**Product**
A radio-controlled mining excavator (a face shovel) sold as a building kit. The buyer builds it, then drives and digs with it.

**Who it is for**
- Teenagers and adults who already own pin-and-beam kits and want a long build, 1,000 pieces or more, that works when finished.
- Premium product. Play value comes before lowest cost.
- 20,000 kits a year.

**What it must do**
- Drive and steer on tracks, turn its body without end, raise and crowd the arm, tilt the bucket and open it to dump.
- Lower its boarding ladder and run two visible dummy engines.
- Carry 150 g of loose pieces. Raising a full bucket must not spill it or tip the machine.
- Hold its arm when a key is released or the power is off.

**Targets**
- Length with the arm straight: 650 mm at most. Width: 260 mm. Height with the arm lowered: 250 mm. All with tracks and body in line.
- Mass: 4 kg at most.
- Travel: 100 mm/s or more on a level floor.
- Full turn of the body: 15 s at most. Each arm movement, end to end: 15 s at most.
- Half an hour of mixed play per charge.
- Any movement may be jammed or run against its stop without damage.

**Must fit**
- The existing building system: 8 mm grid, 4.9 mm pin holes with 6.2 x 0.8 mm counterbores, 4.8 mm cross axles, beams 7.8 mm thick, module 1 gears.

**Use and safety**
- Indoors, dry, handled roughly.
- Built by hand, without glue.
- Batteries reached only with a screwdriver; charging from any USB supply without taking the model apart.

**Design reasoning**

**What the brief comes down to**

There are nine powered movements: two tracks, slew, boom, stick, bucket tilt, bucket opening, ladder and engines. The weakest common piece is the 4.8 mm cross axle with 1.84 mm ribs. In acetal its torsion constant is about (2 × 4.8 − 1.84) × 1.84³ / 3 = 16 mm⁴, so at a shear yield near 38 MPa it carries about 0.33 N m. That figure decides most drives.

**1. Endless slewing: no wire through the turntable**

A slip ring in the turntable's centre could feed the tracks from the body. It adds wiping contacts to a joint that a buyer assembles. Instead the undercarriage has its own battery-receiver box for the two track motors. Two more boxes sit in the body, centred 108 mm behind the slew axis, where they also balance the arm. Nine motors on four-port boxes need three boxes anyway, so this costs no extra pack.

The turntable is a 60-tooth ring, a keeper and a top plate, with eight pins at each joint. A medium motor drives it through a 20:1 worm and a 20-tooth pinion: 330 / 20 / 3 = 5.5 rpm.

**2. Lifting: screws, not a geared pivot**

A worm wheel keyed to the boom's axle would be compact. But the payload alone, about 300 mm ahead of the boom's foot, asks 0.15 × 9.81 × 0.3 = 0.44 N m, more than the axle carries. Screw actuators push at a lever instead.

- Five actuators: two for the boom, one for the stick, two for the bucket. Each has 40 mm of stroke.
- An M8 screw with 1.25 mm lead in an acetal nut. Its shallow thread cannot be driven backwards, so the arm holds without power or brakes.
- A slip clutch in each nut lets go at 0.05 N m. At 10% screw efficiency that is 0.05 × 2π × 0.1 / 0.00125 = 25 N on the rod.
- Paired actuators share one cross shaft, so they stay equal until a clutch slips. A run to the end of the stroke evens them again.

**3. Keeping the load in the bucket: rockers on the boom**

If the stick and bucket actuators were carried by the boom, the bucket would turn back with it through the full 43°. Here the stick actuator starts from the body, and a T-shaped rocker on each side of the boom joins the boom actuator, a fixed 112 mm link from the body and the bucket actuator. From the lowered position, with the other actuators held, the bucket rolls back only about 24° while the boom rises 43°.

The rockers' axle overhangs the boom. A boss on each boom side carries it to 0.2 mm from the inner rocker, which cuts the lever from 12.9 to 8.4 mm.

**4. Tracks that can be jammed**

Each track has 48 links of 11.85 mm pitch and a 10-tooth sprocket. A large motor drives it through 8:20 spur gears and 12:20 bevels: 320 × 0.4 × 0.6 = 77 rpm, or 152 mm/s unloaded.

At stall the motor would put 0.15 × 4.17 × 0.8 = 0.50 N m on the sprocket's axle, which would yield. A 0.27 ohm shunt holds the port to 0.74 A, so the sprocket gets 0.27 N m and the axle sees about 31 MPa.

**5. What each drive gives**

| Movement | Motor | Needed | Available, and its limit |
|---|---|---|---|
| Each track | large | rolling drag, scrub in turns | 0.27 N m, current |
| Slew | medium | friction | 0.75 N m, clutch |
| Boom, pair | large | 23 N, estimate | 50 N, clutches |
| Stick | large | 12 N, estimate | 25 N, clutch |
| Bucket, pair | medium | 8 N, estimate | 50 N, clutches |
| Bucket opening | medium | 0.13 N m, estimate | 0.25 N m, clutch |

The ladder's steps are rack teeth, run by pinions over 40 mm. A medium motor turns both engines, whose cams lift loose pistons. Bearings are plain holes. The fastest shafts rub in them at π × 4.8 mm × 330 / 60 = 83 mm/s; a running test must show the wear.

**6. Walls: panels instead of stacked beams**

Walls built only from stacked beams would add thousands of pieces that do nothing. A stack that acts as one wall is moulded as one ribbed panel with the same seams and holes. The build keeps about 1,190 pieces, but needs about 140 moulds, many of them for this kit alone.

**Making it**

- Beams, panels and shells: ABS, injection-moulded. Beams and flat panels draft 0.6° both ways from their middle plane, so both faces fit the grid.
- Pins, axles except the rockers', gears, clutches and track links: acetal, moulded, because they slide or spring.
- Rockers' axle: stainless steel 304, drawn to the cross section, cut and chamfered.
- Keyed holes grip an axle by 0.03 mm over only 0.6 mm of length, so that it slides by hand. This needs moulds that hold 0.01 mm.
- Actuator rods: stainless steel 304, cold-formed from wire.
- Actuator nuts: moulded, then tapped M8.
- Bought: gear motors with leads and plugs, lithium packs, switches, port contacts, cell holder, AAA cells and screws.

**Wiring**

Track leads stay in the chassis. The two bucket motors' leads run loose inside stick and boom. The four hoses beside the boom are decoration: they slide through an eye on the stick and are pinched at its foot.

**Assembly and service**

1. Boxes, handset and actuators come ready built, since they need screws, solder or press fits.
2. Build the chassis with its motors and box; add track frames, sprockets, rollers and links; then the turntable.
3. Pin on the deck with the slew drive, then the towers with the boom and stick motors.
4. Build boom, stick and bucket; set paired actuators to equal length before joining them.
5. Fit ladder drive, engines and body boxes before the side frames close them in.
6. Add walls, boom actuators, roof, walkway with its cab, ladder and stair.
7. Charge the track box between the tracks and the body boxes behind the two rear doors.

**Check against the brief**

- Length: met. 56 + 156 + 112 + 105 mm forward and 156 mm back give 585 mm even with the arm dead straight.
- Width: met, 232 mm from the landing's rail to the far track.
- Height, arm lowered: met, about 222 mm at the cab's lamps.
- Mass: met on an estimate of 3.5 kg; to be weighed.
- Travel: met. Drag would have to reach half the machine's weight to bring 152 down to 100 mm/s.
- Steering: met. Even at a friction coefficient of 1, turning on the spot takes 34 N × 224 mm / 4 = 1.9 N m; the tracks give 2 × 14 N × 80 mm = 2.2 N m.
- Full turn: without end, 11 s unloaded; not shown under load. Turntable friction of 0.27 × 1.62 = 0.44 N m would make it 15 s, so the friction with a full bucket at full reach has to be worked out.
- Arm movements: met. Boom 10 s empty and about 12 s loaded, bucket 9 s, stick 6 s, bucket opening 1 s.
- Payload: forces suffice on estimates; to be tested.
- Spilling: to be tested with the stick at other positions.
- Tipping: to be tested at full reach across the tracks.
- Holding without power: met by screws and worms.
- Jamming: missed at one place. A single tooth that takes the bucket actuators' whole force, up to 50 N × 43 mm / 65 mm = 33 N across the tip of an outer one, bends at its peg; it is a plug-in spare. Before release the teeth must be moulded in a flexible grade such as TPU, so that a jammed one yields and springs back; tests must find a hardness that still digs and grips in the lip. If the teeth stick while the clutches slip, each rocker may also put an estimated 100 N on its axle. Over 8.4 mm that is about 117 MPa of bending, above acetal's yield near 65 MPa. A full bucket gives 25 N and about 29 MPa. The rockers' axle is therefore stainless steel 304, which yields near 200 MPa and adds 7 g; a jam test has still to confirm the 100 N. Heat is open too: a jammed motor can draw up to 0.74 A, but a third of stall torque, taken as its lasting limit, needs only 0.50 A in a large one and 0.33 A in a medium one. The radio's program must cut it off, after a time that a heat test sets; to notice the jam, it needs receiver boards that read the current in each shunt.
- Half an hour: to be tested. A 500 mAh pack allows 1 A on average; the arm's box can draw 2.5 A at its limits.
- Building system: met, with the 8 mm grid, 4.9 mm holes, 6.2 x 0.8 mm counterbores, 4.8 mm axles, 7.8 mm beams and module 1 gears. Building by hand, without glue: met, since the glued and soldered groups come ready built. Pieces: met, about 1,190.
- Batteries and charging: met, with screwed lids and hatch, and USB sockets that stay within reach.
- Rough handling: not shown; the built model needs drop tests.
- Cost: not costed. The number of moulds is the main risk.
- Keys: ten keys serve nine motors, so the radio's program gives the eight pad keys two uses. Alone, two keys each drive the left track, the right track, the slew and the ladder. With the left shoulder key held, they drive the boom, the stick, the bucket's tilt and its opening. The right shoulder key starts and stops the engines. A pad key keeps the use it was pressed for until it is released.
- Not yet in the model: the flexible teeth and the reading of the shunts. The radio's program, with these uses of the keys and the cut-off for jammed motors, is still to be written.

design.py (build123d, millimetres) builds the pieces and their assembly, and ends with product, the parts list, where each made piece names the folder of its shop programs. Its other words: bodies: what moves as one, the first standing still; joins: how the copies of a body hold; joints: a tree, each at 0 in the pose drawn; holds_by: the pair that keeps a setting, or hand, or load; stops: copies that meet at the end of a range; loops: pins that close a linkage; couples: gears, screws, belts and cables; followers: pushed along until they touch; cables: drawn only; order: each copy with the way it comes from, and how far; show: about six seconds of the product at work; beside: lies by the product; yearly: how many are made in a year; spec: the ratings, loads, sizes and flows of such a product; drives: what moves each axis; tools: tool points with their payload. Part 1 of 4:

FILE: design.py
"""RC mining excavator building kit: a pin-and-beam face shovel with TriPower linkage, nine motors, three receivers and a handset.

The body lies along x with the bucket toward -x and the cab toward -y. Places and layouts are in grid steps, all other sizes in millimetres.
"""

import functools
import itertools
import math
from contextlib import contextmanager
from dataclasses import dataclass, field

from build123d import *


# ---------------------------------------------------------------- The pin-and-beam system (standard faces)
GRID = 8.0
BEAM_W, BEAM_T, THIN_T = 7.4, 7.8, 3.8
HOLE_D, RECESS_D, RECESS_DEEP = 4.9, 6.2, 0.8  # pin hole and its counterbore
LAND = BEAM_T / 2 - RECESS_DEEP  # from the middle of a hole to the floor of its counterbore
PIN_D, PIN_BORE, PIN_SLOT, PIN_SLOT_LONG = 4.8, 2.8, 1.0, 7.0
PEG_BORE, SOCKET_BORE = 2.6, 3.0  # of teeth and lamps; of a hose's socket
COLLAR_D, COLLAR_T = 6.0, 0.8
LIP_D, LIP_AT, LIP_CREST, PIN_END = 5.6, 7.05, 7.4, 7.9  # a pin goes in with about 25 N and comes out with about 35
TONGUE_ROOT, TONGUE_CORE, TONGUE_GAP, TONGUE_LIP_D, TIP_SLOT_LONG = 2.6, 1.8, 0.6, 6.0, 6.2  # of a long pin
HINGE_PAD_D = 5.3  # over the friction pads of a door's pin
AXLE_D, AXLE_RIB, AXLE_SHORT = 4.8, 1.84, 0.3  # cross axle
AXLE_GRIP, AXLE_SEAT = 0.03, 0.6  # a keyed hole nips the tips of the ribs by so much, over this length only: an axle slides in it with about 10 N. The moulds of such kits hold 0.01
AXLE_FLANK_PLAY, AXLE_MOUTH_PLAY = 0.04, 0.12  # over the ribs' flanks there; all round at the mouths
BUSH_D, BUSH_WAIST = 7.2, 6.8
STUD_D, STUD_H = 4.8, 1.7
DRAFT = 0.6
SLOPE = math.tan(math.radians(DRAFT))
SKIN, WALL = 1.5, 1.4  # of small pieces
PANEL_SKIN, PANEL_WALL, PANEL_RIB, BOSS_R, LEAST_POCKET = 3.5, 3.0, 2.3, 3.8, 30.0
SEAM_W, SEAM_DEEP, DENT_DEEP, CORNER_R = 0.6, 0.3, 1.5, 0.6
EDGE_BOSS = 2.6  # behind the land of a panel's edge hole: the room for the pin's lip, and a wall
FAIRING_EDGE = 3.5  # from the middle of a fairing's outer cells
LOUVRE_W, LOUVRE_DEEP, LOUVRE_PITCH = 0.7, 0.4, 1.8
LOUVRES = [(2.4, 8, -2.6, 11.0), (21.0, 7, -1.0, 3.5)]  # each way from the middle of a corner panel: the first, how many, from and to across it
PIT_DEEP, CORE_D = 2.0, 2.4  # core-outs between the holes of a beam, and in the corners of a panel
CURVE_R, CURVE_STEP = 16.0, (12.1, 12.55)  # curved panels; where the back steps down, above and below

# ---------------------------------------------------------------- Gears, module 1
MODULE, PRESSURE, ADDENDUM, DEDENDUM, BACKLASH = 1.0, 20.0, 0.85, 1.2, 0.12
GEAR_W, GEAR_WEB, GEAR_RIM = 5.0, 1.6, 1.3
LEAST_ROOT_R = 2.95  # leaves the smallest pinion a wall round its axle hole
BEVEL_FACE, BEVEL_BACK = 1.8, 1.9  # before and behind the pitch circle
WORM_PITCH_D, WORM_LONG, WORM_TURNS, WORM_THINNER = 12.0, 15.6, 4, 0.1

# ---------------------------------------------------------------- Tracks
LINK_PITCH, LINK_W, LINKS = 11.85, 38.0, 48
LINK_UNDER, LINK_PLATE, LINK_HIGH, LINK_GAP = 3.2, 1.6, 6.6, 0.35
GROUSER_W, GROUSER_BEND, GROUSER_POINT = 1.2, 11.0, 18.4  # the last two from the middle of the track
KNUCKLE_R, KNUCKLE_END, STUB_D, STUB_LONG, LINK_PLAY = 2.0, 8.6, 2.2, 1.1, 0.2
EAR_T, EAR_R, EAR_ROOT, EAR_LEAD = 1.4, 2.15, 4.2, 0.5  # an ear springs from its root; its ring has a lead-in
RUNNER_Y, RUNNER_T = 3.2, 1.6
SPROCKET_TEETH, SPROCKET_W, SPROCKET_TIP_R = 10, 5.6, 21.0
SPROCKET_R = LINK_PITCH / 2 / math.sin(math.pi / SPROCKET_TEETH)
AXLE_Z = SPROCKET_R + LINK_HIGH
TRACK_Y, SPROCKET_X = 10, 14  # grid steps
DRIVE_Y, TRACK_MOTOR_Y, CHASSIS_X, TRACK_BOX_Y = 6, 4.25, 4, 3  # grid steps
ROAD_ROLLERS, CARRIER_ROLLERS = (-8, 0, 8), {-9: "Small", 0: "Large", 9: "Small"}
TRACK_LIFT = 0.5  # of the knuckles over a carrier roller, since the links are straight
ROLLER_DROP = 0.5  # from a roller block's row to its axle
ROLLER_R = {"Small": SPROCKET_R - (1 + ROLLER_DROP) * GRID - KNUCKLE_R - 0.02, "Large": 8.4}
ROLLER_W, ROLLER_LONG = 10.0, 23.2

# ---------------------------------------------------------------- Turntable
RING_TEETH, RING_BORE_R, RING_SEAT_R, RING_LEDGE, KEEPER_FLANGE, TURN_PLAY = 60, 15.8, 18.6, 0.6, 2.4, 0.2
TABLE_R, TABLE_SKIN, TABLE_WALL, TABLE_BOSS_R, TABLE_WEB = 28.0, 3.0, 2.0, 4.2, 7.6
RING_GATE_R, GATE_GROOVE_W, GATE_GROOVE_DEEP = 17.0, 2.4, 0.6  # the top has a groove over the ring's gate mark

# ---------------------------------------------------------------- Screw actuator, along its axis from the foot pivot
BARREL_D, BARREL_FROM, BARREL_TO, BARREL_END, BARREL_SEAM = 15.0, 12.0, 80.0, 2.0, 32.0
BARREL_BORE = 11.1  # at its closed end
LUG_OFF, LUG_AT = 10.0, (16.0, 24.0)
FORK_IN, FORK_OUT, FORK_BASE = 8.1, 11.9, 8.2
STROKE, SCREW_D, SCREW_LEAD, SCREW_LONG, SCREW_DRILL = 40.0, 8.0, 1.25, 14.0, 6.8  # M8
NUT_D, NUT_BACK_D, NUT_CORE_D, NUT_FLOAT, THREAD_FROM = 10.8, 11.9, 5.2, 0.15, 23.6
STUB_FROM, STOP_POST_D = 4.0, 3.0  # of the clutch
ROD_D, ROD_IN_EYE, ROD_GRIP, ROD_PLAY = 4.5, 9.0, 0.06, 0.2
EYE_NECK, LONG_EYE_NECK = 14.0, 54.0  # from the pivot hole to the shoulder
LONG_ROD_MORE = 8.0  # the stick's ram closes no further than this, which keeps the bucket off the boom's rams and its linkage off dead centre
NUT_BACK, NUT_FRONT = BARREL_FROM + NUT_FLOAT, BARREL_TO - BARREL_END - NUT_FLOAT
ROD_OUT = BARREL_END + STROKE + SCREW_LONG  # from the screw's end to the eye's shoulder

# ---------------------------------------------------------------- Slip clutches: a ring of sprung fingers with a ridge between each two
@dataclass
class Clutch:
    fingers: int
    radius: float  # outside the fingers, at their tips
    wall: float  # there
    slit: float
    bite: float  # of the ridges; it strains a finger by 1%
    slips: float  # N m


RAM_CLUTCH, SLEW_CLUTCH = Clutch(4, 4.5, 0.9, 2.4, 0.35, 0.05), Clutch(6, 6.9, 1.3, 2.4, 0.35, 0.25)  # the clam has the same one as the slew
CLUTCH_PLAY, CLUTCH_DISC, RIDGE_LONG, RIDGE_FLANK = 0.1, 1.6, 2.2, 30.0

# ---------------------------------------------------------------- Motors and receiver boxes
MOTOR_D, MEDIUM_LONG, LARGE_LONG, LARGE_WIDE, OUTPUT_D = 23.6, 47.6, 55.6, 30.0, 7.4
MOTOR_CHAMFER, MOTOR_COLLAR = 7.6, 6.0
MEDIUM_RPM, MEDIUM_STALL, LARGE_RPM, LARGE_STALL = 330, 0.09, 320, 0.15
MEDIUM_IDLE_AMPS, MEDIUM_STALL_AMPS = 0.07, 0.85
LARGE_IDLE_AMPS, LARGE_STALL_AMPS = 0.1, 1.3
TRIP_VOLTS, SHUNT_OHMS = 0.2, (0.27, 0.68, 0.27, 0.27)  # the bridge of each port holds its current to their quotient
PLUG_W, PLUG_H = 15.6, 8.0
PORT_IN, PORT_BAR, PORT_PROUD, PORT_PLAY = 1.4, (11.0, 3.2), 2.6, 0.4  # the four-pole contact bar of a stud plug's port: so far inward of the plug's middle, so far above the lid
BOX_L, BOX_W, BOX_FLOOR, BOX_RIM, BOX_TOP = 63.6, 31.6, -3.9, 28.0, 35.9
BOX_SCREW_X, BOX_BOSS_D, BOX_PILOT, BOX_PILOT_DEEP = 21.5, 4.6, 1.7, 8.0
BOX_PORTS = [(24.0, 8.0), (24.0, -8.0), (-24.0, 8.0), (-24.0, -8.0)]
BOARD_L, BOARD_W, BOARD_T, BOARD_Z, BOARD_HOLE = 60.0, 28.0, 1.6, 27.0, 2.4
PACK_L, PACK_W, PACK_T, PACK_FLOOR = 37.0, 25.0, 12.0, BOX_FLOOR + SKIN  # two 602535 pouch cells in one sleeve
CRADLE_PLAY, CRADLE_WALL, CRADLE_TOP, PACK_PAD, PACK_PAD_R = 0.2, 1.8, 20.0, (20.0, 8.0, 6.0), 2.0  # the foam pad is squeezed by 27%
PACK_PADS, PACK_WIRE_D = [(-5.7, -12.0), (-1.5, -12.0), (2.7, -12.0), (-13.3, -3.4)], 1.0  # thermistor, minus, plus, middle tap
BUTTON_D, BUTTON_FLANGE, BUTTON_PLAY, SWITCH_W, SWITCH_H = 6.0, 8.0, 0.3, 5.2, 2.5
CHARGE_W, CHARGE_H = 8.4, 3.0  # notch for a USB Micro-B socket, whose mouth lies 1.1 behind the end wall's face
LIGHTS = [(2.0, 12.2), (-2.0, 12.2)]  # radio and charge

# ---------------------------------------------------------------- Handset, lying on its back
HANDSET_QUARTER = [(44.0, 19.0), (35.0, 28.0), (13.0, 28.0), (9.0, 24.5)]  # of its outline
HANDSET_SPLIT, HANDSET_TOP, HANDSET_SKIN, HANDSET_EAR_X = 12.0, 24.0, 1.6, 48.0
HANDSET_CORNER_R, HANDSET_BEVEL = 3.0, 0.8
PAD_X, PAD_R, PAD_T, PAD_RIM_R, PAD_RIM_H = 24.0, 14.8, 1.6, 16.6, 1.2
KEY_AT, KEY_W, KEY_PROUD, KEY_PLAY = 9.0, 7.6, 1.8, 0.2
KEY_WALL, KEY_FLANGE, KEY_STEM_D = 1.2, 1.0, 2.2
STUD_Y, STUD_PLATE = 22.5, (17.0, 8.0, 0.6)
SHOULDER_W, SHOULDER_H, SHOULDER_PROUD = 9.0, 3.2, 1.2
SLIDE_RECESS, SLIDE_SLOT, HANDSET_LIGHT_Y = (6.0, 14.0, 0.6), (2.2, 4.6), 11.0
HANDSET_BOARD_L, HANDSET_BOARD_W, HANDSET_BOARD_R, HANDSET_BOARD_Z = 76.0, 44.0, 2.0, 16.1
HANDSET_SCREW, SCREW_SEAT, SCREW_TUBE_R, SCREW_WELL_R = (34.0, 18.5), 3.0, 3.6, 2.2
HATCH_L, HATCH_W, HATCH_T, HATCH_R, HATCH_SCREW_X = 68.0, 29.0, 3.4, 3.0, 30.5  # over the cells
HOLDER_L, HOLDER_W, HOLDER_H, HOLDER_PADS = 53.0, 24.6, 12.5, [(-32.0, 6.0), (-32.0, 10.2)]  # for two AAA cells; its plus and minus leads
CELL_D, CELL_LONG, CELL_PITCH, CELL_DEEP = 10.3, 44.3, 11.8, 6.6  # IEC R03 (AAA); its axis lies so far under the board
SIDE_SWITCH, SIDE_SWITCH_Y, SIDE_SWITCH_TIP = (3.5, 2.9, 1.35), 19.6, 2.1
SLIDE_SWITCH, SLIDE_LEVER = (3.6, 9.0, 3.5), (1.5, 1.5, 4.0)
HANDSET_AT = (130.0, -330.0)  # on the floor, clear of the bucket's sweep

# ---------------------------------------------------------------- Small fittings
STOP_NOSE, STOP_NOSE_R = 5.5, 2.0  # of the clam's stop cams
WORM_LUG_W, WORM_LUG_FLOOR = 8.0, 1.6  # at the root of the lugs that carry the clam's worm; between a lug's core-out and its bearing
HEEL_PLATE_END, HEEL_PLATE_NOTCH = 17.6, 10.5
ROCKER_BOSS_TOP, ROCKER_BOSS_LEAD = 7.9, 0.3  # from the middle of a boom's side to the end of the bearing behind the rocker; its lead-in
RAIL_HIGH = 2  # grid steps from a post's foot to its rail
TOOTH_LONG, TOOTH_TIP_D = 20.0, 2.4
ELBOW_R, ELBOW_HIGH, ELBOW_OUT = 5.5, 13.0, 15.0
ELBOW_CORE, ELBOW_MOUTH_R, ELBOW_MOUTH_FROM = 10.6, 2.2, 3.2  # its two bores
LAMP_W, LAMP_T = 7.6, 4.0
CAM_R, CAM_THROW, CYLINDERS, FIRING = 5.0, 1.6, 4, (0, 1, 3, 2)
BANK_FROM, BANK_TO, BANK_W, PISTON_LONG, PISTON_HEAD = 7.4, 13.8, 7.8, 11.0, 2.0
FAN_R, FAN_BLADES = 14.0, 6
RACK_PITCH_LINE, RACK_SLOT, LADDER_TRAVEL, LADDER_GUIDES = 5.6, (-4, 3), 40.0, (1, 3)
HOSE_D, LEAD_D = 3.2, 1.5
HOSE_PITCH, HOSE_PLAY, HOSE_EYE_AT, HOSE_ARM = 3.4, 0.2, 9.2, 1.3  # two hoses lie side by side in an eye, at the end of an arm of so many grid steps

SLEW = 38.0
DECK_Z = AXLE_Z + 6 * GRID
BOOM_FOOT, LINK_FOOT = (-7, 9), (-7, 6)  # on the body
BOOM_RAM_FOOT, STICK_RAM_FOOT = (-10, 2), (-8, 5)  # on the body
BOOM_LONG, ROCKER_AT = (19.5, 1), (6, 1.5)  # on the boom, from the stick's pivot
ROCKER_ARM, LINK_LONG, STICK_LONG = 3, 14, 14
STICK_LUG = (8, -1)  # on the stick, from the bucket's pivot
HEEL, CLAM_PIVOT, LIP_ROOT = (2, -5), (-3, 1), (-6.15, -5.8)  # on the bucket
BOOM_ANGLE, STICK_ANGLE, BUCKET_ANGLE, LIP_ANGLE, LAMP_ANGLE = -15.5, 80.0, 14.0, 127.0, 120.0
# The rams' strokes end the arm's travel; these are the angles that all their combinations give
BOOM_RANGE, STICK_RANGE, BUCKET_RANGE, CLAM_RANGE, DOOR_RANGE = [-1, 43], [-36, 46], [-27, 98], [0, 60], [0, 129]
STAIR_TOP, STAIR_ANGLE = (2, 11), -math.degrees(math.atan2(4, 3))
LADDER_PINION, LADDER_AT = (13, 1), (13.2, 3.15)
BOOM_RAM_SWING = 0.6  # mean degrees for each millimetre of stroke
RAM_Y, BUCKET_Y, INNER_Y, WALL_Y, APRON_X = 4, 7.5, 6, 10, -11
CLAM_MOTOR, TILT_MOTOR, RIB_Y, CLAM_WORM_Y = (-1, -2), (-0.5, -5), -0.5, 1.5  # in the back wall
ENGINE_Y, ENGINE_Z, BULKHEAD_X, SLEW_PINION_X, SLEW_WORM_X, DOOR_X, DOOR_Y = 6, 9, 9, 5, 3, 19, 7.5
BOOM_COVERS = {"nose": (0.4, 2.55, 49.0), "top": (5.5, 5, 0.0), "back": (13.6, 4.6, -6.0), "belly": (9, 0, 0.0)}  # centre and slope
STICK_COVERS = {"front": (8, 4, 0.0), "brow": (13.0, 3.2, -30.0), "back": (7, 1, 0.0)}
HOSE_EYES = {"Stick bracket": (12, 2, 57.0), "Hose anchor": (4, 1, 115.0)}  # on the stick: the root of each eye's arm, and its slope
HOSE_ARCH, HOSE_BOW = [(-11, 14.7), (-16, 16.05), (-21, 16.1), (-25.5, 14.9)], [(9.6, 3.75), (6.5, 3.35)]  # over the boom, and along the stick

X, Y, Z = Vector(1, 0, 0), Vector(0, 1, 0), Vector(0, 0, 1)
SIDES = {"left": -1, "right": 1}


# ================================================================ Layouts: outline and holes of each piece, in grid steps
@dataclass
class Layout:
    outline: list = field(default_factory=list)  # a panel's corners, or the paths of a beam, through the middle of its outer cells
    face: list = field(default_factory=list)  # pin holes along z
    keyed: list = field(default_factory=list)  # axle holes along z
    edge: list = field(default_factory=list)  # (x, y, way): pin holes that open toward an edge
    cross: list = field(default_factory=list)  # (x, y, way): pin holes right across
    plain: list = field(default_factory=list)  # (x, y, way): bearing holes right across, cored from that way only
    other: list = field(default_factory=list)  # ((x, y, z), way, "round", "keyed" or "peg") off the middle plane
    seams: list = field(default_factory=list)  # (x0, y0, x1, y1)
    windows: list = field(default_factory=list)  # (x, y, wide, high)
    dents: list = field(default_factory=list)  # (x, y, wide, high): recesses in the face
    cores: list = field(default_factory=list)  # (x, y): round pits in the back, where a corner is too small for a pocket
    swells: list = field(default_factory=list)  # (corners, way, from, to, rise in mm): fairings that arch that way
    beams: list = field(default_factory=list)  # (x0, y0, x1, y1): rows of holes with a beam's outline and core-outs
    skew: float = 0.0  # of the axle holes, in degrees
    ribs: tuple = (X, Y)  # the ways in which the ribs in a panel's back run

    def holes(self):
        flat = [((x, y, 0), Z, form) for form, spots in (("round", self.face), ("keyed", self.keyed)) for x, y in spots]
        return flat + [((x, y, 0), way, "round") for x, y, way in self.edge + self.cross + self.plain] + self.other

    def mirrored(self):
        flip = lambda rows: [(x, -y, *(Vector(way.X, -way.Y, 0) for way in rest)) for x, y, *rest in rows]
        return Layout(face=flip(self.face), keyed=flip(self.keyed), edge=flip(self.edge))


def run(first, last, step=1):
    return [first + k * step for k in range(round((last - first) / step) + 1)]


def cells(xs, ys, *way):
    return [(x, y, *way) for x in xs for y in ys]


def oblong(x0, y0, x1, y1):
    return [(x0, y0), (x1, y0), (x1, y1), (x0, y1)]


def along(x, y, angle, steps, off=0):
    c, s = math.cos(math.radians(angle)), math.sin(math.radians(angle))
    return [(x + t * c - off * s, y + t * s + off * c) for t in steps]


def across(xs, y0, y1):
    return [(x, y0, x, y1) for x in xs]


def lengthwise(ys, x0, x1):
    return [(x0, y, x1, y) for y in ys]


def straight(n):
    return Layout([[(0, 0), (n - 1, 0)]], face=cells(range(n), [0]))


def alternating(n):
    return Layout([[(0, 0), (n - 1, 0)]], face=cells(range(0, n, 2), [0]), cross=cells(range(1, n, 2), [0], Y))


def end_holed(n):
    return Layout([[(0, 0), (n - 1, 0)]], face=cells(range(1, n - 1), [0]), edge=[(0, 0, -X), (n - 1, 0, X)])


def bent(*paths, keyed=(), edge=(), cross=(), plain=()):
    """A beam along the paths, with a pin hole in every cell that has no other."""
    taken, face = [h[:2] for h in (*keyed, *edge, *cross, *plain)], []
    for a, b in (pair for path in paths for pair in zip(path, path[1:])):
        n = max(round(math.dist(a, b)), 1)
        for spot in ((a[0] + (b[0] - a[0]) * k / n, a[1] + (b[1] - a[1]) * k / n) for k in range(n + 1)):
            if all(math.dist(spot, other) > 0.5 for other in taken + face):
                face.append(spot)
    return Layout(list(paths), face, list(keyed), list(edge), list(cross), list(plain))


def hose_arm(name, *paths, keyed=()):
    """A bent beam on the stick, with an arm for the hoses along its own x."""
    x, y, slope = HOSE_EYES[name]
    own = lambda spots: [along(0, 0, -slope, [a - x], b - y)[0] for a, b in spots]
    beam = bent(*map(own, paths), keyed=own(keyed))
    return Layout(beam.outline + [[(0, 0), (HOSE_ARM, 0)]], beam.face, beam.keyed, skew=-slope)


def flat_panel(long, wide, face=True, **more):
    x, y = (long - 1) / 2, (wide - 1) / 2
    sides = run(-x + 1 + face, x - 1 - face, 1 + face)
    ends = cells([-x], run(-y, y, 2), -X) + cells([x], run(-y, y, 2), X)
    holes = dict(face=cells((1 - x, x - 1), (-y, y)) * face, edge=cells(sides, [-y], -Y) + cells(sides, [y], Y) + ends * face)
    return Layout(oblong(-x, -y, x, y), **{**holes, "seams": across((0.5 - x, x - 0.5), -y - 0.5, y + 0.5), **more})


def curved(n, through, face=()):
    x = (n - 1) / 2
    return Layout([(-x, 0), (x, 0)], face=cells(face, [0]), edge=cells([t for t in run(-x + 2, x - 2, 2) if t not in face], [0], -Y), other=[((t, 2, -1), Z, "round") for t in through])


def pegged(*ends, keyed=()):
    """Snap pegs, each by the cell that it fills and the way it points."""
    return Layout(other=[((x, y, 0), way, "peg") for x, y, way in ends] + [((x, y, 0), X, "keyed") for x, y in keyed])


def hub(z=0.0, way=Z):
    return Layout(other=[((0, 0, z / GRID), way, "keyed")])


NOSE_HOLES = [(1, 0), (-1, 0), (0, 1), (0, -1)]
# Eight pins all round at each of the turntable's three joints: they bear over 5 N m, and the tracks lift first
TABLE_PINS, KEEPER_PINS = [[(side * x, side * y) for x, y in NOSE_HOLES] + cells((-corner, corner), (-corner, corner)) for side, corner in ((3, 2), (1, 1))]
CORE_PINS = (-10, -CHASSIS_X, CHASSIS_X, 10)
GUIDE_HOLES = along(*LADDER_AT, STAIR_ANGLE, LADDER_GUIDES)
FRAME_FEET, INNER_FEET, ENGINE_POSTS = (-4, 4, 7, 15), (-6, -2), cells([15], (-ENGINE_Y, ENGINE_Y))  # of the side frames and inner walls
ROOF_PINS = cells(FRAME_FEET[1:], (1 - WALL_Y, WALL_Y - 1)) + ENGINE_POSTS
CAB_PINS, HOOD_PINS = [[(FRAME_FEET[0], side * (WALL_Y - 1))] + cells(INNER_FEET, [side * INNER_Y]) for side in (-1, 1)]
TOWER_FEET = (-7, -4, 0)
ROOF_RAILS = [((5, -9), (8, -9), (14, -9)), ((5, 9), (8, 9), (14, 9)), ((16, -8), (16, 0), (16, 8)), ((3, -4), (3, 8))]
WALK_POSTS = {"front": [(-9, -10), (-9, -6)], "step": [(-4, -12)], "jog": [(-4, -13)], "outer": [(-4, -14), (0, -14)]}
WALK_BEARER = cells((-3, -1), [-12])
HOSE_ROOTS = cells([-3], (-3, 3)) + cells([-2], (-4, 4))
EXHAUSTS = (-6, -5, 5, 6)
TEETH, LIP_PINS = [(-6, 6), (-3, 7), (0, 8), (3, 7), (6, 6)], (1, 4)
WORM_BEARINGS = cells([CLAM_MOTOR[0]], (-0.5, 2.5))
ENGINE_FEET = [along(0, 0, -135, [2], side)[0] for side in (-1, 1)]

LAYOUT = {
    **{f"Beam {n}": straight(n) for n in (2, 3, 4, 5, 7, 9, 11, 13, 15)},
    **{f"Cross beam {n}": alternating(n) for n in (3, 5, 13)},
    **{f"Post {n}": end_holed(n) for n in (5, 11)},
    **{f"Cover 3x{n}": flat_panel(n, 3, False) for n in (5, 7, 9, 10, 15)},
    **{f"Cover 5x{n}": flat_panel(n, 5, False, seams=lengthwise(run(-1.5, 1.5), -n / 2, n / 2), edge=cells(xs, [-2], -Y) + cells(xs, [2], Y)) for n, xs in ((3, (-1, 1)), (7, (-2, 0, 1, 2)))},
    "Panel 5x11": flat_panel(11, 5),
    "Panel 3x11": flat_panel(11, 3),
    **{name: curved(11, (-4, 4)) for name in ("Curved panel 11", "Corner grille")},
    "Curved panel 15": curved(15, (-5, -4, -3, 3, 4, 5), face=(-3, -1, 1, 3)),
    "Curved panel 17": curved(17, (-DOOR_Y, DOOR_Y), face=EXHAUSTS),
    "Cross block": bent([(0, 0), (1, 0)], cross=[(1, 0, Y)]),
    "Bearing block": bent([(0, 0), (1, 0)], edge=[(0, 0, -X)]),
    "Hose anchor": hose_arm("Hose anchor", [(4, 1), (4, 0), (3, 0)]),
    "T beam": bent([(-1, 0), (1, 0)], [(0, 0), (0, -1)], keyed=[(0, -1)]),
    "Roller block": Layout(keyed=[(0, ROLLER_DROP)], cross=cells((-1, 1), [0], Y)),
    "Shaft bracket": bent([(0, 0), (2, 0), (2, 3)], edge=[(2, 3, Y)], plain=[(0, 0, -Y), (2, 2, X)]),
    "Foot bracket": bent([(1, 0), (0, 0), (0, 2), (1, 3.75), (1, 5.75), (0, 5.75)], edge=[(0, 5.75, -X)]),
    "Stick bracket": hose_arm("Stick bracket", [(STICK_LONG, 0), (10, 0)], [(12, 0), (12, 2)], keyed=cells((STICK_LONG, 10), [0])),
    "Bucket ear": bent([CLAM_PIVOT, (0, 1), (0, 0)], keyed=[(0, 0)], cross=[(-1, 1, Y)]),
    "Seat beam": bent([(0, 0), (0, 1), (3, 1), (3, 3)], edge=[(0, 0, -Y)]),
    "Roof beam": bent([(-9, 0), (1, 0)], cross=cells((-7, -5, -3, -1), [0], Y)),
    "Rocker": Layout(face=cells([0], (-1, -2)), keyed=cells(run(-ROCKER_ARM, ROCKER_ARM), [0]) + [(0, -ROCKER_ARM)]),
    "Ladder rack": Layout(face=cells((-5, 4, 5), [0]), cross=cells((-6, 6), [0], Y)),
    "Stair steps": straight(11),
    # Undercarriage. Here and below, a stack of beams that acts as one wall is moulded as one panel with its seams
    "Chassis front": Layout(oblong(-7, -1, 7, 0), face=cells((-DRIVE_Y, DRIVE_Y), [0]) + cells((-4, 4), [-1]), edge=[(-7, 0, -X), (7, 0, X)] + cells((-5, 5), [0], Y), seams=across((-5.5, 5.5), -1.5, 0.5)),
    "Chassis bulkhead": Layout(oblong(-7, -1, 7, 2), face=cells((-DRIVE_Y, DRIVE_Y), [0]) + cells((-TRACK_MOTOR_Y, TRACK_MOTOR_Y), (-1, 0, 1)) + cells((-TRACK_BOX_Y, TRACK_BOX_Y), (0, 1)),
                               edge=[(-7, 0, -X), (7, 0, X)] + cells((-5, 5), [2], Y), windows=[(0, 0.5, 4.6, 2.2)]),
    "Chassis deck": Layout(oblong(-CHASSIS_X, -7, CHASSIS_X + 7, 7), face=TABLE_PINS + cells((-CHASSIS_X, CHASSIS_X), (-5, 5)) + cells((CHASSIS_X + 2, CHASSIS_X + 7), [-TRACK_BOX_Y]),
                           edge=cells((-3, 3, 5), [-7], -Y) + cells((-3, 3, 5), [7], Y)),
    "Track core": Layout(oblong(-10, -1, 10, 1), edge=cells(CORE_PINS, [-1], -Y) + cells(CORE_PINS, [1], Y)),  # between a track's two frames
    "Turntable ring": Layout(face=TABLE_PINS),
    "Turntable keeper": Layout(face=KEEPER_PINS),
    "Turntable top": Layout(face=KEEPER_PINS + TABLE_PINS),
    # Body
    "Deck": Layout([(x, s * y) for s in (-1, 1) for x, y in [(APRON_X + 1, 5), (-9, 5), (-9, 4), (-7, 4), (-7, 9), (18, 9), (DOOR_X, 8)][::-s]],
                   face=TABLE_PINS + ROOF_PINS + CAB_PINS + HOOD_PINS + cells([BOOM_RAM_FOOT[0]], (-2, 2)) + cells(TOWER_FEET[:2], (-3, 3)) + cells([SLEW_PINION_X], (-1, 0, 1))
                   + cells([SLEW_WORM_X + 1], (-2, 2)) + cells([BULKHEAD_X], (-4, 4)) + cells([11], (-7, -5)) + cells((12, 14), (-8, -5)) + cells([18], (-6, -5, 5, 6)) + cells([DOOR_X], (-DOOR_Y, DOOR_Y)),
                   edge=cells((-10, -9), [-5], -Y) + cells((-10, -9), [5], Y) + cells((9, 11), [-9], -Y) + cells([APRON_X + 1], (-3, 3), -X),
                   windows=[(LADDER_PINION[0], -ENGINE_Y, 2.9, 0.9)]),
    "Apron": Layout(oblong(-6, 0, 6, 2), face=cells((-4, -3, 3, 4), [0]), seams=across((-5.5, -4.5, -2.5, 2.5, 4.5, 5.5), -0.5, 0.5) + across((-1.5, 1.5), -0.5, 2.5),
                    windows=[window for s in (-1, 1) for window in ((s * 4.55, 1.55, 4.2, 2.2), (s * 0.76, 1.9, 0.62, 2.5))]),  # open at the top, for the rams' feet and the bevel gear
    "Tower": Layout([(-8, 1), (0, 1), (0, 3), (-6, 9), BOOM_FOOT, (-8, 6)], face=[BOOM_FOOT, STICK_RAM_FOOT, (-8, 1), (-8, 3), (-6, 4), (-6, 6)], keyed=[LINK_FOOT],
                    edge=cells(TOWER_FEET, [1], -Y), windows=[(-3.2, 3.2, 2, 2)], cores=[(-7.8, 6.8)]),
    "Side frame": Layout([(-4, 1), (15, 1), (15, 11), (3, 11), (3, 10), (-4, 10)], face=cells(FRAME_FEET, (4, 5, 9)) + [LADDER_PINION], windows=[(0, 5.5, 2.8, 3.8), (11, 6.5, 2.8, 3.8)],
                         edge=cells(FRAME_FEET, [1], -Y) + [(FRAME_FEET[0], 10, Y)] + cells(FRAME_FEET[1:], [11], Y)),
    "Inner wall": Layout(oblong(-2, 1, 2, 10), edge=cells((-2, 2), [1], -Y) + cells((-2, 2), [10], Y), seams=across(run(-1.5, 1.5), 0.5, 10.5)),
    "Motor plate": Layout(oblong(-2, -1, 2, 1), face=[(0, 0)] + NOSE_HOLES, edge=cells([-2], (-1, 1), -X) + cells([2], (-1, 1), X) + cells((-1, 1), [-1], -Y)),
    "Engine bulkhead": Layout([(s * x, y) for s in (1, -1) for x, y in [(4, 1), (4, 6), (7, 6), (7, 10)][::s]], edge=cells((-4, 4), [1], -Y), windows=[(0, 6, 7.2, 3)],
                              face=cells((-ENGINE_Y, -3, -1, 0, 1, 3, ENGINE_Y), [ENGINE_Z]) + cells((-7, -5, 5, 7), [ENGINE_Z - 2]) + cells((-2.5, -1.5, 1.5, 2.5), [1])),
    "Ladder panel": Layout(oblong(6, 0, 16, 4), face=[(7, 4), (15, 4), (9, 0), (11, 0), (10, 3), (11, 3), LADDER_PINION] + GUIDE_HOLES,
                           seams=across((6.5, 7.5, 8.5), -0.5, 4.5) + lengthwise([0.5], 8.5, 14)),
    "Side band": Layout(oblong(-5, -1, 5, 1), edge=cells((-3, 3), [-1], -Y), seams=across(run(-4.5, 4.5), -1.5, 1.5), dents=[(x, 0.6, 0.65, 0.25) for x in (-1, 1)]),
    "Rear door": Layout(oblong(0, -4.5, 7, 4.5), edge=[(0, -4.5, -Y), (0, 4.5, Y)], windows=[(3.5, y, 5.4, 0.45) for y in run(-3.5, 3.5)]),
    "Roof": Layout(oblong(3, -9, 16, 9), face=ROOF_PINS + [post for rail in ROOF_RAILS for post in rail], edge=cells([3], (-3, 7), -X) + cells([16], (-4, 4), X),
                   seams=across((4.5, 6.5, 9.5, 12.5, 14.5), -9.5, 9.5) + lengthwise(run(-7.5, 7.5, 3), 2.5, 16.5)),
    "Hood": Layout([(-8, 5), (-3, 5), (-3, -5), (-1, -5), (-1, 9), (-7, 9), (-8, 8)], face=HOOD_PINS + HOSE_ROOTS + cells([-8], (5, 7)), seams=lengthwise((5.5, 7.5), -8.5, -0.5)),
    "Walkway": Layout([(-9, -6), (-9, -11), (-4, -11), (-4, -14), (1, -14), (1, -10), (2, -10), (2, -6)], edge=cells(run(-9, -5), [-11], -Y) + cells((-3, -2, -1, 1), [-14], -Y),
                      face=CAB_PINS + sum(WALK_POSTS.values(), []) + cells((-7, -5, -1, 1), (-10, -6)) + [(-2, -10), (-8, -7), (2, -9), (2, -7), (-4, -11), (-3, -9), (-3, -7)] + WALK_BEARER, seams=lengthwise(run(-13.5, -10.5), -4.5, 1.5)),
    "Cab back": Layout(oblong(-2, 0, 2, 5), edge=cells([-2], (2, 4), -X) + cells([2], (2, 4), X) + cells((-1, 1), [0], -Y), windows=[(0, 3, 2, 2)]),
    "Landing": Layout(oblong(-1.5, -0.5, 1.5, 0.5), edge=cells([-1.5], (-0.5, 0.5), -X) + cells([1.5], (-0.5, 0.5), X), seams=across((-1, 0, 1), -1, 1)),
    "Landing bracket": bent([(8, 3), (13, 3), *GUIDE_HOLES], [(10, 3), (10, 2), (13, 2), LADDER_PINION], keyed=GUIDE_HOLES),
    # Arm
    "Boom side left": Layout([(0, 0), (1, -1), (17, -1), BOOM_LONG, (17.6, 4.2), (9.8, 5), (2.5, 5), (-0.75, 1.25)],
                             keyed=[BOOM_LONG], face=[(0, 0), ROCKER_AT] + cells((1, 3, 10, 11, 13, 14, 15), [0]) + cells((10, 12, 16, 17), [1]) + along(*BOOM_COVERS["nose"], (-1, 1)) + along(*BOOM_COVERS["top"], (-1, 2)) + along(*BOOM_COVERS["back"], run(-3, 3)),
                             seams=lengthwise([-0.5], 0.5, 18) + lengthwise([0.5], 0.5, 12.2) + across((2.5, 3.5, 4.5), -1.5, -0.5), beams=[(13, 0, 15, 0), (16, 1, 17, 1)], cores=[(-0.8, 1.2), (2.2, 4.75)],
                             swells=[([(1, 1), (6.5, 1), (6.5, 4), (3.4, 4), (1, 1.3)], Y, 0.5, 4.6, 3.4), ([(7.5, 2), (17.4, 2), (17.4, 2.6), (16.6, 3.2), (9.6, 4), (7.5, 4)], Y, 1.5, 4.6, 3.0)]),
    "Stick side left": Layout([(3.6, 1), (13.6, 1), (14.4, 2.4), (11.6, 4), (5.2, 4), (3.6, 2.2)], face=cells((4, 5, 7, 9, 12), [1]) + cells((6, 9), [4]) + along(*STICK_COVERS["brow"], (-1, 1)),
                              seams=across([7.5], 3.5, 4.5), dents=[(7.5, 1.5, 4, 0.16)], swells=[([(5, 2.1), (10.5, 2.1), (10.9, 2.6), (10.6, 3), (5, 3)], Y, 1.6, 3.5, 2.2)]),
    "Bucket side left": Layout([(-2, -5), HEEL, (2, -2), (1.4, 1.5), (0.1, 2.5), (-0.1, 1), (-2, 1)], face=[HEEL, (0, 0), (0, 1), (-2, 1), (-2, 0), (-2, -4), (-2, -5), (0, -5), (1, -4), (2, -2)], edge=cells((-1, 1), [-5], -Y),
                               seams=across([-1.5], -5.5, 0.5) + across([-0.5], -5.5, -3.6) + lengthwise((0.5, -0.5, -1.5), -2.5, -0.7) + lengthwise([-4.5], -0.5, 2.5), beams=[(-2, -5, -2, -4)],
                               swells=[([(-0.1, -3), (2, -3), (2, -2), (1.4, 1.5), (0.1, 2.5), (-0.1, 1)], X, -1.5, 2.5, 3.0)], ribs=(Y,)),
    "Bucket rib": Layout([(-2, -5), HEEL, (2, -4.5), (0, -2), (-1, 0.5), (-1, 2.5), (-1.1, 2.5), (-2, 0)], edge=cells([-2], (-1, -4), -X),
                         face=[HEEL, CLAM_MOTOR, (-2, -2), (0, -2), TILT_MOTOR, (-1.5, -5), (-0.5, -4)], cores=[(1.8, -4.25), (-0.25, -1.3), (-1.8, 0.8)]),
    "Back wall": Layout([(-6.5, -5), (6.5, -5), (6.5, 0), (1, 0), (1, -1), (-3, -1), (-3, 0), (-6.5, 0)], face=cells((-6.5, 6.5), (0, -4)) + cells([-RIB_Y], (-1, -4)),
                        seams=across(run(-5, 5, 2), -5.5, 0.5)),
    "Spill guard": Layout([(-0.5, 0), (0.5, 0), (0.5, 1.8), (0, 2.5), (-0.5, 1.8)], edge=cells((-0.5, 0.5), [0], -Y), seams=lengthwise([0.5], -1, 1)),
    "Heel plate": Layout(face=cells((-1, 1), (-BUCKET_Y, BUCKET_Y))),
    "Clam side left": Layout([CLAM_PIVOT, (-4, -0.3), (-9.75, -1), (-6, -6), (-3, -6)], keyed=[CLAM_PIVOT], face=cells([-3], run(-4, 0)) + cells((-3, -4, -5), [-6]) + along(*LIP_ROOT, LIP_ANGLE, LIP_PINS), cores=[(-7.8, -3.8), (-9.8, -1)],
                             seams=across([-4.5], -6.5, -5.3) + lengthwise([-5.3], -7.2, -3.6), beams=[(-3, -4, -3, 0), (-4, -6, -3, -6)], ribs=(X,),
                             swells=[([(-4.1, -3.7), (-4.1, -0.32), (-9.5, -0.97), (-7.45, -3.7)], Y, -4.3, 0.3, 3.8)], dents=[(-5.1, -4.7, 1.9, 0.4)]),
    "Clam floor": Layout(oblong(-6.5, -1, 6.5, 1), edge=cells([-6.5], (-1, 0, 1), -X) + cells([6.5], (-1, 0, 1), X), seams=across(run(-6, 6), -1.5, 1.5), ribs=(Y,)),
    "Clam lip": Layout([(s * x, y) for s in (1, -1) for x, y in [(6.5, 0), (6.5, 6), (4, 6), (4, 7), (1, 7), (1, 8)][::s]], edge=cells([-6.5], LIP_PINS, -X) + cells([6.5], LIP_PINS, X) + [(x, y, Y) for x, y in TEETH], ribs=(Y,),
                       seams=across(run(-6, 6), -0.5, 3.4) + lengthwise((3.4, 4.5), -7, 7), windows=[(x, y, 0.7, 0.7) for y, xs in ((4, run(-4, 4, 2)), (5, run(-3, 3, 2))) for x in xs],
                       dents=[(x, y, wide, 0.6) for y, xs, wide in ((1.7, (-0.5, 0.5), 0.6), (2.6, (-0.5, 0.5), 0.6), (4, (-5.4, 5.4), 0.8), (5, (-5, 5), 1.6), (6.1, (-3, 0, 3), 1.6), (7, [0], 1.6)) for x in xs]),
    # Pins, fittings and the parts of drives
    **{name: hub() for name in ("Gear 8", "Gear 12", "Gear 16", "Gear 20", "Gear 24", "Clutch hub", "Sprocket", "Cam", "Stop cam", "Fan")},
    **{name: hub(way=X) for name in ("Bush", "Half bush", "Joiner 2", "Joiner 3", "Worm")},
    "Clutch gear 20": Layout(),
    "Mitre gear 12": hub(6),
    "Bevel pinion 12": hub(10),
    "Bevel gear 20": hub(6),
    "Rail post": Layout(face=[(0, 0)], other=[((0, RAIL_HIGH, 0), X, "keyed")]),
    "Plug post": pegged((0, 0, -Y), keyed=[(0, RAIL_HIGH)]),
    **{name: pegged((0, 0, -X)) for name in ("Tooth", "Lamp", "Exhaust", "Hose socket")},
    **{name: pegged((-2, 0, -X), (2, 0, X)) for name in ("Slim pillar", "Tube pillar")},
    "Actuator foot": Layout(other=[((LUG_OFF / GRID, 0, z / GRID), Y, "keyed") for z in LUG_AT]),
    "Engine block": Layout(face=ENGINE_FEET),
    "Receiver tub": Layout(edge=[(s * 3.5, y, X * s) for s in (-1, 1) for y in (-0.5, 0.5)] + [(x, s * 1.5, Y * s) for s in (-1, 1) for x in (-2.5, 2.5)]),
    **{name: Layout(face=NOSE_HOLES) for name in ("Medium motor", "Large motor", "Engine motor")},
    **{f"{name} output": hub() for name in ("Medium motor", "Large motor", "Engine motor")},
}
LAYOUT.update({name.replace("left", "right"): layout.mirrored() for name, layout in LAYOUT.items() if name.endswith("left")})


# ================================================================ Features that the pieces share
def mm(*steps):
    return tuple(GRID * s for s in steps)


def facing(x, y, way, z=0):
    """The place of a feature in a cell, with its z along the way and its y as near upright as can be."""
    return Location(Plane(mm(x, y, z), x_dir=X if abs(way.Z) else Z.cross(way), z_dir=way))


def turned(profile):
    """A solid of revolution about z from (radius, z) points."""
    with BuildPart() as part:
        with BuildSketch(Plane.XZ):
            Polygon(*(profile if signed_area(profile) > 0 else profile[::-1]), align=None)
        revolve(axis=Axis.Z)
    return part.part


def signed_area(points):
    return sum(a[0] * b[1] - b[0] * a[1] for a, b in zip(points, points[1:] + points[:1])) / 2


def polygon(points, grow=0.0):
    with BuildSketch() as sketch:
        Polygon(*(points if signed_area(points) > 0 else points[::-1]), align=None)
        if grow:
            offset(amount=grow)
    return sketch.sketch


def rim(corners, grow):
    """A panel's outline: square-cornered if all its sides lie on the grid, else rounded."""
    if any(a[0] != b[0] and a[1] != b[1] for a, b in zip(corners, corners[1:] + corners[:1])):
        return polygon(corners, grow)
    with BuildSketch() as sketch:
        add(polygon(corners))
        offset(amount=grow - CORNER_R, kind=Kind.INTERSECTION)
        offset(amount=CORNER_R)
    return sketch.sketch


def strips(paths, wide):
    with BuildSketch() as sketch:
        for a, b in (pair for path in paths for pair in zip(path, path[1:])):
            with Locations(((a[0] + b[0]) / 2, (a[1] + b[1]) / 2)):
                SlotCenterToCenter(math.dist(a, b), wide, rotation=math.degrees(math.atan2(b[1] - a[1], b[0] - a[0])))
    return sketch.sketch


def drafted(sketch, root, *tips):
    """A sketch at z = root, drawn out to each tip and narrowed by the draft."""
    halves = []
    for tip in tips:
        base = Plane((0, 0, root), z_dir=Z * (tip - root))
        with BuildPart() as half:
            extrude(Plane.XY.offset(root) * sketch, amount=abs(tip - root), dir=base.z_dir)
            draft(half.faces().filter_by(Plane.XY, reverse=True), base, DRAFT)
        halves.append(half.part)
    return halves


@functools.cache
def wedge(x0, x1, y0, y1, root, tip):
    """A block that stands on z = root and narrows by the draft toward z = tip."""
    return drafted(polygon(oblong(x0, y0, x1, y1)), root, tip)[0]


@functools.cache
def cone(radius, root, tip, widen=False):
    """A round post that has the radius at z = root, and narrows (or widens) by the draft toward z = tip."""
    return turned([(0, root), (radius, root), (radius + SLOPE * abs(tip - root) * (1 if widen else -1), tip), (0, tip)])


@functools.cache
def pin_hole(up=GRID / 2, down=GRID / 2, land=LAND):
    half = lambda end: [(HOLE_D / 2 + SLOPE * land, land), (RECESS_D / 2, land), (RECESS_D / 2 + SLOPE * (end - land), end), (0, end)]
    return turned([(r, -z) for r, z in half(down)[::-1]] + [(HOLE_D / 2, 0)] + half(up))


@functools.cache
def edge_hole(out=GRID / 2):
    inner = -LAND - 0.3
    return turned([(0, inner), (HOLE_D / 2 - 0.01, inner), (HOLE_D / 2 - 0.01 + SLOPE * (LAND - inner), LAND), (RECESS_D / 2, LAND), (RECESS_D / 2, out), (0, out)])


@functools.cache
def cross():
    """The section of a cross axle."""
    with BuildSketch() as sketch:
        Rectangle(AXLE_D + 1, AXLE_RIB)
        Rectangle(AXLE_RIB, AXLE_D + 1)
        Circle(AXLE_D / 2, mode=Mode.INTERSECT)
    return sketch.sketch


@functools.cache
def keyed_hole(long=GRID):
    """An axle hole: a short waist that grips, with a lead-in from both ends."""
    more = SLOPE * max(long - GRID, 0)
    taper = lambda waist, mouth: [((mouth + more) / 2, -long / 2), (waist / 2, -AXLE_SEAT / 2), (waist / 2, AXLE_SEAT / 2), ((mouth + more) / 2, long / 2)]
    rib = taper(AXLE_RIB + AXLE_FLANK_PLAY, AXLE_RIB + AXLE_MOUTH_PLAY)
    with BuildPart() as part:
        for plane in (Plane.XZ, Plane.YZ):
            extrude(plane * polygon(rib + [(-r, z) for r, z in rib[::-1]]), amount=AXLE_D, both=True)
        add(turned([(0, -long / 2), *taper(AXLE_D - AXLE_GRIP, AXLE_D + AXLE_MOUTH_PLAY), (0, long / 2)]), mode=Mode.INTERSECT)
    return part.part


def lips(across=LIP_D, z=0.0):
    """A crescent on each side of a pin: it fades toward the slot, so it passes the hole when the legs close, and has a ramp before and behind."""
    r, high = PIN_D / 2, (across - PIN_D) / 2
    bead = turned([(0, LIP_AT), (r - high - 0.05, LIP_AT), (r, LIP_CREST), (r - high - 0.05, PIN_END), (0, PIN_END)])
    return [Pos(side * high, 0, z) * bead for side in (1, -1)]


def shank(end):
    return turned([(0, 0), (COLLAR_D / 2, 0), (COLLAR_D / 2, COLLAR_T), (PIN_D / 2, COLLAR_T), (PIN_D / 2, end), (0, end)])

@functools.cache
def peg(hollow=PIN_BORE, across=LIP_D, z=0.0):
    """One end of a snap pin along +z from the face between two cells: hollow, and slotted along y."""
    with BuildPart() as part:
        add([shank(PIN_END)] + lips(across, z))
        add(turned(oblong(0, 0, hollow / 2, PIN_END)), mode=Mode.SUBTRACT)
        with Locations((0, 0, PIN_END)):
            Box(PIN_SLOT, GRID, 2 * PIN_SLOT_LONG, mode=Mode.SUBTRACT)
    return part.part


def long_peg():
    """Two cells long: a solid core with a sprung tongue on each side in the first, slotted legs in the second."""
    end, free = GRID + PIN_END, PIN_END + 0.6
    core, inside = TONGUE_CORE / 2, TONGUE_CORE / 2 + TONGUE_GAP
    window = [(core, TONGUE_ROOT), (inside, TONGUE_ROOT), (inside, PIN_END), (LIP_D, PIN_END), (LIP_D, free), (core, free)]
    with BuildPart() as part:
        add(lips(TONGUE_LIP_D))
        Box(2 * inside, GRID, 4 * GRID, mode=Mode.SUBTRACT)  # only the tongues have lips
        add([shank(end)] + lips(z=GRID))
        add([turned(oblong(0, a, PIN_BORE / 2, b)) for a, b in ((0, TONGUE_ROOT - 1), (end - TIP_SLOT_LONG, end))], mode=Mode.SUBTRACT)
        with BuildSketch(Plane.XZ):
            add([polygon([(side * x, z) for x, z in window]) for side in (1, -1)])
            with Locations((0, end)):
                Rectangle(PIN_SLOT, 2 * TIP_SLOT_LONG)
        extrude(amount=GRID, both=True, mode=Mode.SUBTRACT)
    return part.part


@functools.cache
def pits(faces=(1, -1)):
    """The core-outs between two holes of a beam, two in each face."""
    with BuildPart() as part:
        for up, side in itertools.product(faces, (1, -1)):
            mouth = polygon([(-1.0, side * 2.5), (0, side * 0.8), (1.0, side * 2.5)])
            add(drafted(mouth, up * BEAM_T / 2, up * (BEAM_T / 2 - PIT_DEEP)))
    return part.part


def placed(tool, spots):
    return [spot * tool for spot in spots]


def sideways(holes):
    """The place of each side hole's cell, with its x along the hole."""
    return [Location(Plane(mm(x, y, 0), x_dir=way)) for x, y, way in holes]


def lip_rooms(layout):
    """Behind each edge hole of a panel, a pocket from the back for the pin's lip."""
    return placed(wedge(-LAND - 1.05, -LAND + 0.06, -LIP_D / 2 - 0.07, LIP_D / 2 + 0.07, -GRID / 2, LIP_D / 2 + 0.03), sideways(layout.edge))


def hole_tools(layout, up=GRID / 2):
    return (placed(pin_hole(up), [facing(x, y, Z) for x, y in layout.face]) + placed(Rot(0, 0, layout.skew) * keyed_hole(), [facing(x, y, Z) for x, y in layout.keyed])
            + placed(edge_hole(), [facing(*h) for h in layout.edge]) + placed(pin_hole(), [facing(*h) for h in layout.cross])
            + placed(cone(HOLE_D / 2, -GRID / 2, GRID / 2, widen=True), [facing(*h) for h in layout.plain]))


def liftarm(layout):
    """A beam: drafted from its middle plane, with holes, core-outs between them, and a window behind each end hole for the pin's lip."""
    pairs = [(a, b) for a, b in itertools.combinations(layout.face, 2) if abs(math.dist(a, b) - 1) < 0.01]
    with BuildPart() as part:
        add(drafted(strips([[mm(*p) for p in path] for path in layout.outline], BEAM_W), 0, BEAM_T / 2, -BEAM_T / 2))
        if squares := [(at, BEAM_W) for at in sideways(layout.cross + layout.plain)] + [(at, BEAM_W + 0.2) for at in sideways(layout.edge)]:  # cells with a side hole are square
            add([at * wedge(-BEAM_W / 2, BEAM_W / 2, -wide / 2, wide / 2, 0, up * BEAM_T / 2) for at, wide in squares for up in (1, -1)])
        windows = [at * wedge(-LAND - 1.1, -LAND + 0.04, -LIP_D / 2 - 0.07, LIP_D / 2 + 0.07, up * GRID / 2, 0) for at in sideways(layout.edge) for up in (1, -1)]
        add(windows + hole_tools(layout) + placed(pits(), [bar(*a, *b)[0] * Pos(GRID / 2, 0, 0) for a, b in pairs]), mode=Mode.SUBTRACT)
    return part.part


def crown(corners, way, first, last, rise, inset=0.0):
    """A fairing that arches along the way, from first to last; with an inset, the room under it."""
    (first, last), top, points = mm(first, last), BEAM_T / 2 - inset, [mm(*c) for c in corners]
    with BuildPart() as part:
        with BuildSketch(Plane.YZ if way == Y else Plane.XZ):
            with BuildLine():
                ThreePointArc((first, top), ((first + last) / 2, top + rise), (last, top))
                Polyline((last, top), (last, top - 0.8), (first, top - 0.8), (first, top))
            make_face()
        extrude(amount=30 * GRID, both=True)
        add(drafted(polygon(points, FAIRING_EDGE - inset), 0, 2 * GRID), mode=Mode.INTERSECT)
    return part.part


def beam_marks(row):
    at, long = bar(*row)
    with BuildPart() as seam:
        with BuildSketch(Plane.XY.offset(BEAM_T / 2)):
            add(strips([[(0, 0), (long, 0)]], GRID + SEAM_W))
            add(strips([[(0, 0), (long, 0)]], GRID - SEAM_W - 0.2), mode=Mode.SUBTRACT)
        extrude(amount=-SEAM_DEEP)
    return [at * seam.part] + [at * Pos(x, 0, 0) * pits((1,)) for x in run(GRID / 2, long - GRID / 2, GRID)]


def bar(x0, y0, x1, y1):
    """The place and the length of a seam or rib."""
    return Location((*mm(x0, y0), 0), math.degrees(math.atan2(y1 - y0, x1 - x0))), GRID * math.hypot(x1 - x0, y1 - y0)


def oblongs(rows, more=0.0):
    return [(x - w / 2 - more, x + w / 2 + more, y - h / 2 - more, y + h / 2 + more) for x, y, w, h in (mm(*row) for row in rows)]


def pockets(layout):
    """The back of a panel: ribs between its cells, and pockets between the ribs. Ribs and bosses end flush, so that it seats on either face."""
    back, top, (xs, ys) = -BEAM_T / 2, GRID + 1, zip(*layout.outline)
    between = lambda steps: [GRID * (t + 0.5) for t in run(steps[0] % 1 - 32, steps[0] % 1 + 32) if min(steps) < t + 0.5 < max(steps)]
    rib = wedge(-32 * GRID, 32 * GRID, -PANEL_RIB / 2, PANEL_RIB / 2, top, back)
    with BuildPart() as room:
        add(drafted(rim([mm(*p) for p in layout.outline], BEAM_W / 2 - PANEL_WALL), back, BEAM_T / 2 - PANEL_SKIN))
        if layout.swells:
            add([crown(*swell, inset=PANEL_SKIN) for swell in layout.swells])
        if X in layout.ribs:
            add([Pos(0, y, 0) * rib for y in between(ys)], mode=Mode.SUBTRACT)
        if Y in layout.ribs:
            add([Location((x, 0, 0), 90) * rib for x in between(xs)], mode=Mode.SUBTRACT)
        add(placed(cone(BOSS_R, back, top, widen=True), [facing(x, y, Z) for x, y in layout.face + layout.keyed])
            + placed(wedge(-LAND - EDGE_BOSS, GRID / 2, -BOSS_R, BOSS_R, top, back), sideways(layout.edge)) + [wedge(*o, top, back) for o in oblongs(layout.windows, PANEL_RIB)], mode=Mode.SUBTRACT)
    return [pocket for pocket in room.solids() if pocket.volume > LEAST_POCKET] + placed(cone(CORE_D / 2, back, BEAM_T / 2 - PANEL_SKIN), [facing(x, y, Z) for x, y in layout.cores])


def panel(layout):
    """A flat panel with its seams, recesses, fairings, holes and windows, cored out from the back."""
    with BuildPart() as part:
        add(drafted(rim([mm(*p) for p in layout.outline], BEAM_W / 2), 0, BEAM_T / 2, -BEAM_T / 2))
        if layout.seams:
            add([at * wedge(0, long, -SEAM_W / 2, SEAM_W / 2, GRID / 2, BEAM_T / 2 - SEAM_DEEP) for at, long in (bar(*s) for s in layout.seams)], mode=Mode.SUBTRACT)
        for row in layout.beams:
            add(beam_marks(row), mode=Mode.SUBTRACT)
        if layout.swells:
            add([crown(*swell) for swell in layout.swells])
        add(pockets(layout) + lip_rooms(layout) + hole_tools(layout, GRID if layout.swells else GRID / 2) + [wedge(*o, up * GRID / 2, 0) for o in oblongs(layout.windows) for up in (1, -1)]
            + [wedge(*o, GRID / 2, BEAM_T / 2 - DENT_DEEP) for o in oblongs(layout.dents)], mode=Mode.SUBTRACT)
    return part.part


def curve_profile(inset):
    """Across a curved panel: one flat cell, then a quarter round that ends one cell lower."""
    near, far, top, low, r = -BEAM_W / 2 + inset, 2 * GRID + BEAM_W / 2 - inset, BEAM_T / 2 - inset, -GRID - BEAM_T / 2, CURVE_R - 1 - inset
    lean = 2 * SLOPE * BEAM_T
    with BuildSketch(Plane.YZ) as sketch:
        with BuildLine():
            below = [(near, low - 1), (far + 0.03, low - 1)] if inset else [(near, -BEAM_T / 2), (CURVE_STEP[0], -BEAM_T / 2), (CURVE_STEP[1], low), (far + 0.02, low)]
            Polyline((far - r, top), (near + lean * (1 + bool(inset)), top), *below, (far, top - r))
            RadiusArc((far, top - r), (far - r, top), -r)
        make_face()
    return sketch.sketch


def curved_panel(layout):
    half, low = GRID * layout.outline[1][0] + BEAM_W / 2, -GRID - BEAM_T / 2
    lower = [facing(x, y, Z, z) for (x, y, z), _, _ in layout.other]
    with BuildPart() as room:
        extrude(curve_profile(PANEL_WALL), amount=half, both=True)
        add(wedge(PANEL_WALL - half, half - PANEL_WALL, -GRID, 3 * GRID, low - 1, GRID), mode=Mode.INTERSECT)
        add(placed(wedge(-LAND - 2.2, GRID / 2, -BOSS_R, BOSS_R, BEAM_T / 2, -BEAM_T / 2), sideways(layout.edge)), mode=Mode.SUBTRACT)
        add(placed(cone(BOSS_R - 0.4, -LAND, BEAM_T, widen=True), [facing(x, y, Z) for x, y in layout.face]) + placed(cone(RECESS_D / 2 + 1.1, -LAND, 2 * GRID, widen=True), lower), mode=Mode.SUBTRACT)
    with BuildPart() as part:
        extrude(curve_profile(0), amount=half + 1, both=True)
        add(wedge(-half, half, -GRID, 3 * GRID, low, GRID), mode=Mode.INTERSECT)
        add([room.part] + lip_rooms(layout) + hole_tools(layout) + placed(pin_hole(2 * GRID), lower), mode=Mode.SUBTRACT)
    return part.part


def cross_axle(n):
    half = (n * GRID - AXLE_SHORT) / 2
    with BuildPart() as part:
        extrude(Plane.YZ * cross(), amount=half, both=True)
        nose = [(0, -half), (AXLE_D / 2 - 0.5, -half), (AXLE_D / 2 + 0.5, 1 - half), (AXLE_D / 2 + 0.5, half - 1), (AXLE_D / 2 - 0.5, half), (0, half)]
        add(facing(0, 0, X) * turned(nose), mode=Mode.INTERSECT)
    return part.part


def two_ended(one, other):
    with BuildPart() as part:
        add([facing(0, 0, -X) * one, facing(0, 0, X) * other])
    return part.part


def sleeve(long, waist=BUSH_D - 0.3):
    """A bush or axle joiner along x, with a flange at each end."""
    half, r = long / 2 - 0.1, BUSH_D / 2
    with BuildPart() as part:
        add(facing(0, 0, X) * turned([(0, -half), (r, -half), (r, 1 - half), (waist / 2, 1.3 - half), (waist / 2, half - 1.3), (r, half - 1), (r, half), (0, half)]))
        add(facing(0, 0, X) * keyed_hole(long), mode=Mode.SUBTRACT)
    return part.part


def toothed(teeth, flank):
    """An outline of teeth, the first on +x. flank: (radius, half angle) at the root, halfway and at the tip."""
    spot = lambda k, side, level: (flank[level][0] * math.cos(a := math.tau * k / teeth + side * flank[level][1]), flank[level][0] * math.sin(a))
    edges = []
    for k in range(teeth):
        edges += [Edge.make_three_point_arc(*(spot(k, -1, level) for level in (0, 1, 2))), Edge.make_line(spot(k, -1, 2), spot(k, 1, 2)),
                  Edge.make_three_point_arc(*(spot(k, 1, level) for level in (2, 1, 0))), Edge.make_line(spot(k, 1, 0), spot(k + 1, -1, 0))]
    return Face(Wire(edges))


def spur_outline(teeth):
    pitch, involute = MODULE * teeth / 2, lambda a: math.tan(a) - a
    base = pitch * math.cos(math.radians(PRESSURE))
    half = lambda r: (math.pi * MODULE / 2 - BACKLASH) / (2 * pitch) + involute(math.radians(PRESSURE)) - involute(math.acos(min(base / r, 1)))
    return toothed(teeth, [(r, half(r)) for r in (max(pitch - DEDENDUM, LEAST_ROOT_R), pitch, pitch + ADDENDUM)])


def groove(r0, r1, floor, mouth):
    """A drafted ring-shaped recess."""
    lean = 2 * SLOPE * abs(mouth - floor)
    return turned([(r0 + lean, floor), (r1 - lean, floor), (r1, mouth), (r0, mouth)])


def spur_gear(teeth):
    inside = MODULE * teeth / 2 - DEDENDUM - GEAR_RIM
    with BuildPart() as part:
        extrude(spur_outline(teeth), amount=(GEAR_W if teeth > 8 else BEAM_T) / 2, both=True)
        if teeth > 8:  # the smallest has no room for a hub
            add([cone(BUSH_D / 2, up * GEAR_W / 2, up * BEAM_T / 2) for up in (1, -1)])
        if inside > BUSH_D / 2 + 1.5:
            add([groove(BUSH_D / 2 + 0.05, inside, up * GEAR_WEB / 2, up * GEAR_W / 2) for up in (1, -1)], mode=Mode.SUBTRACT)
        add(keyed_hole(), mode=Mode.SUBTRACT)
    return part.part
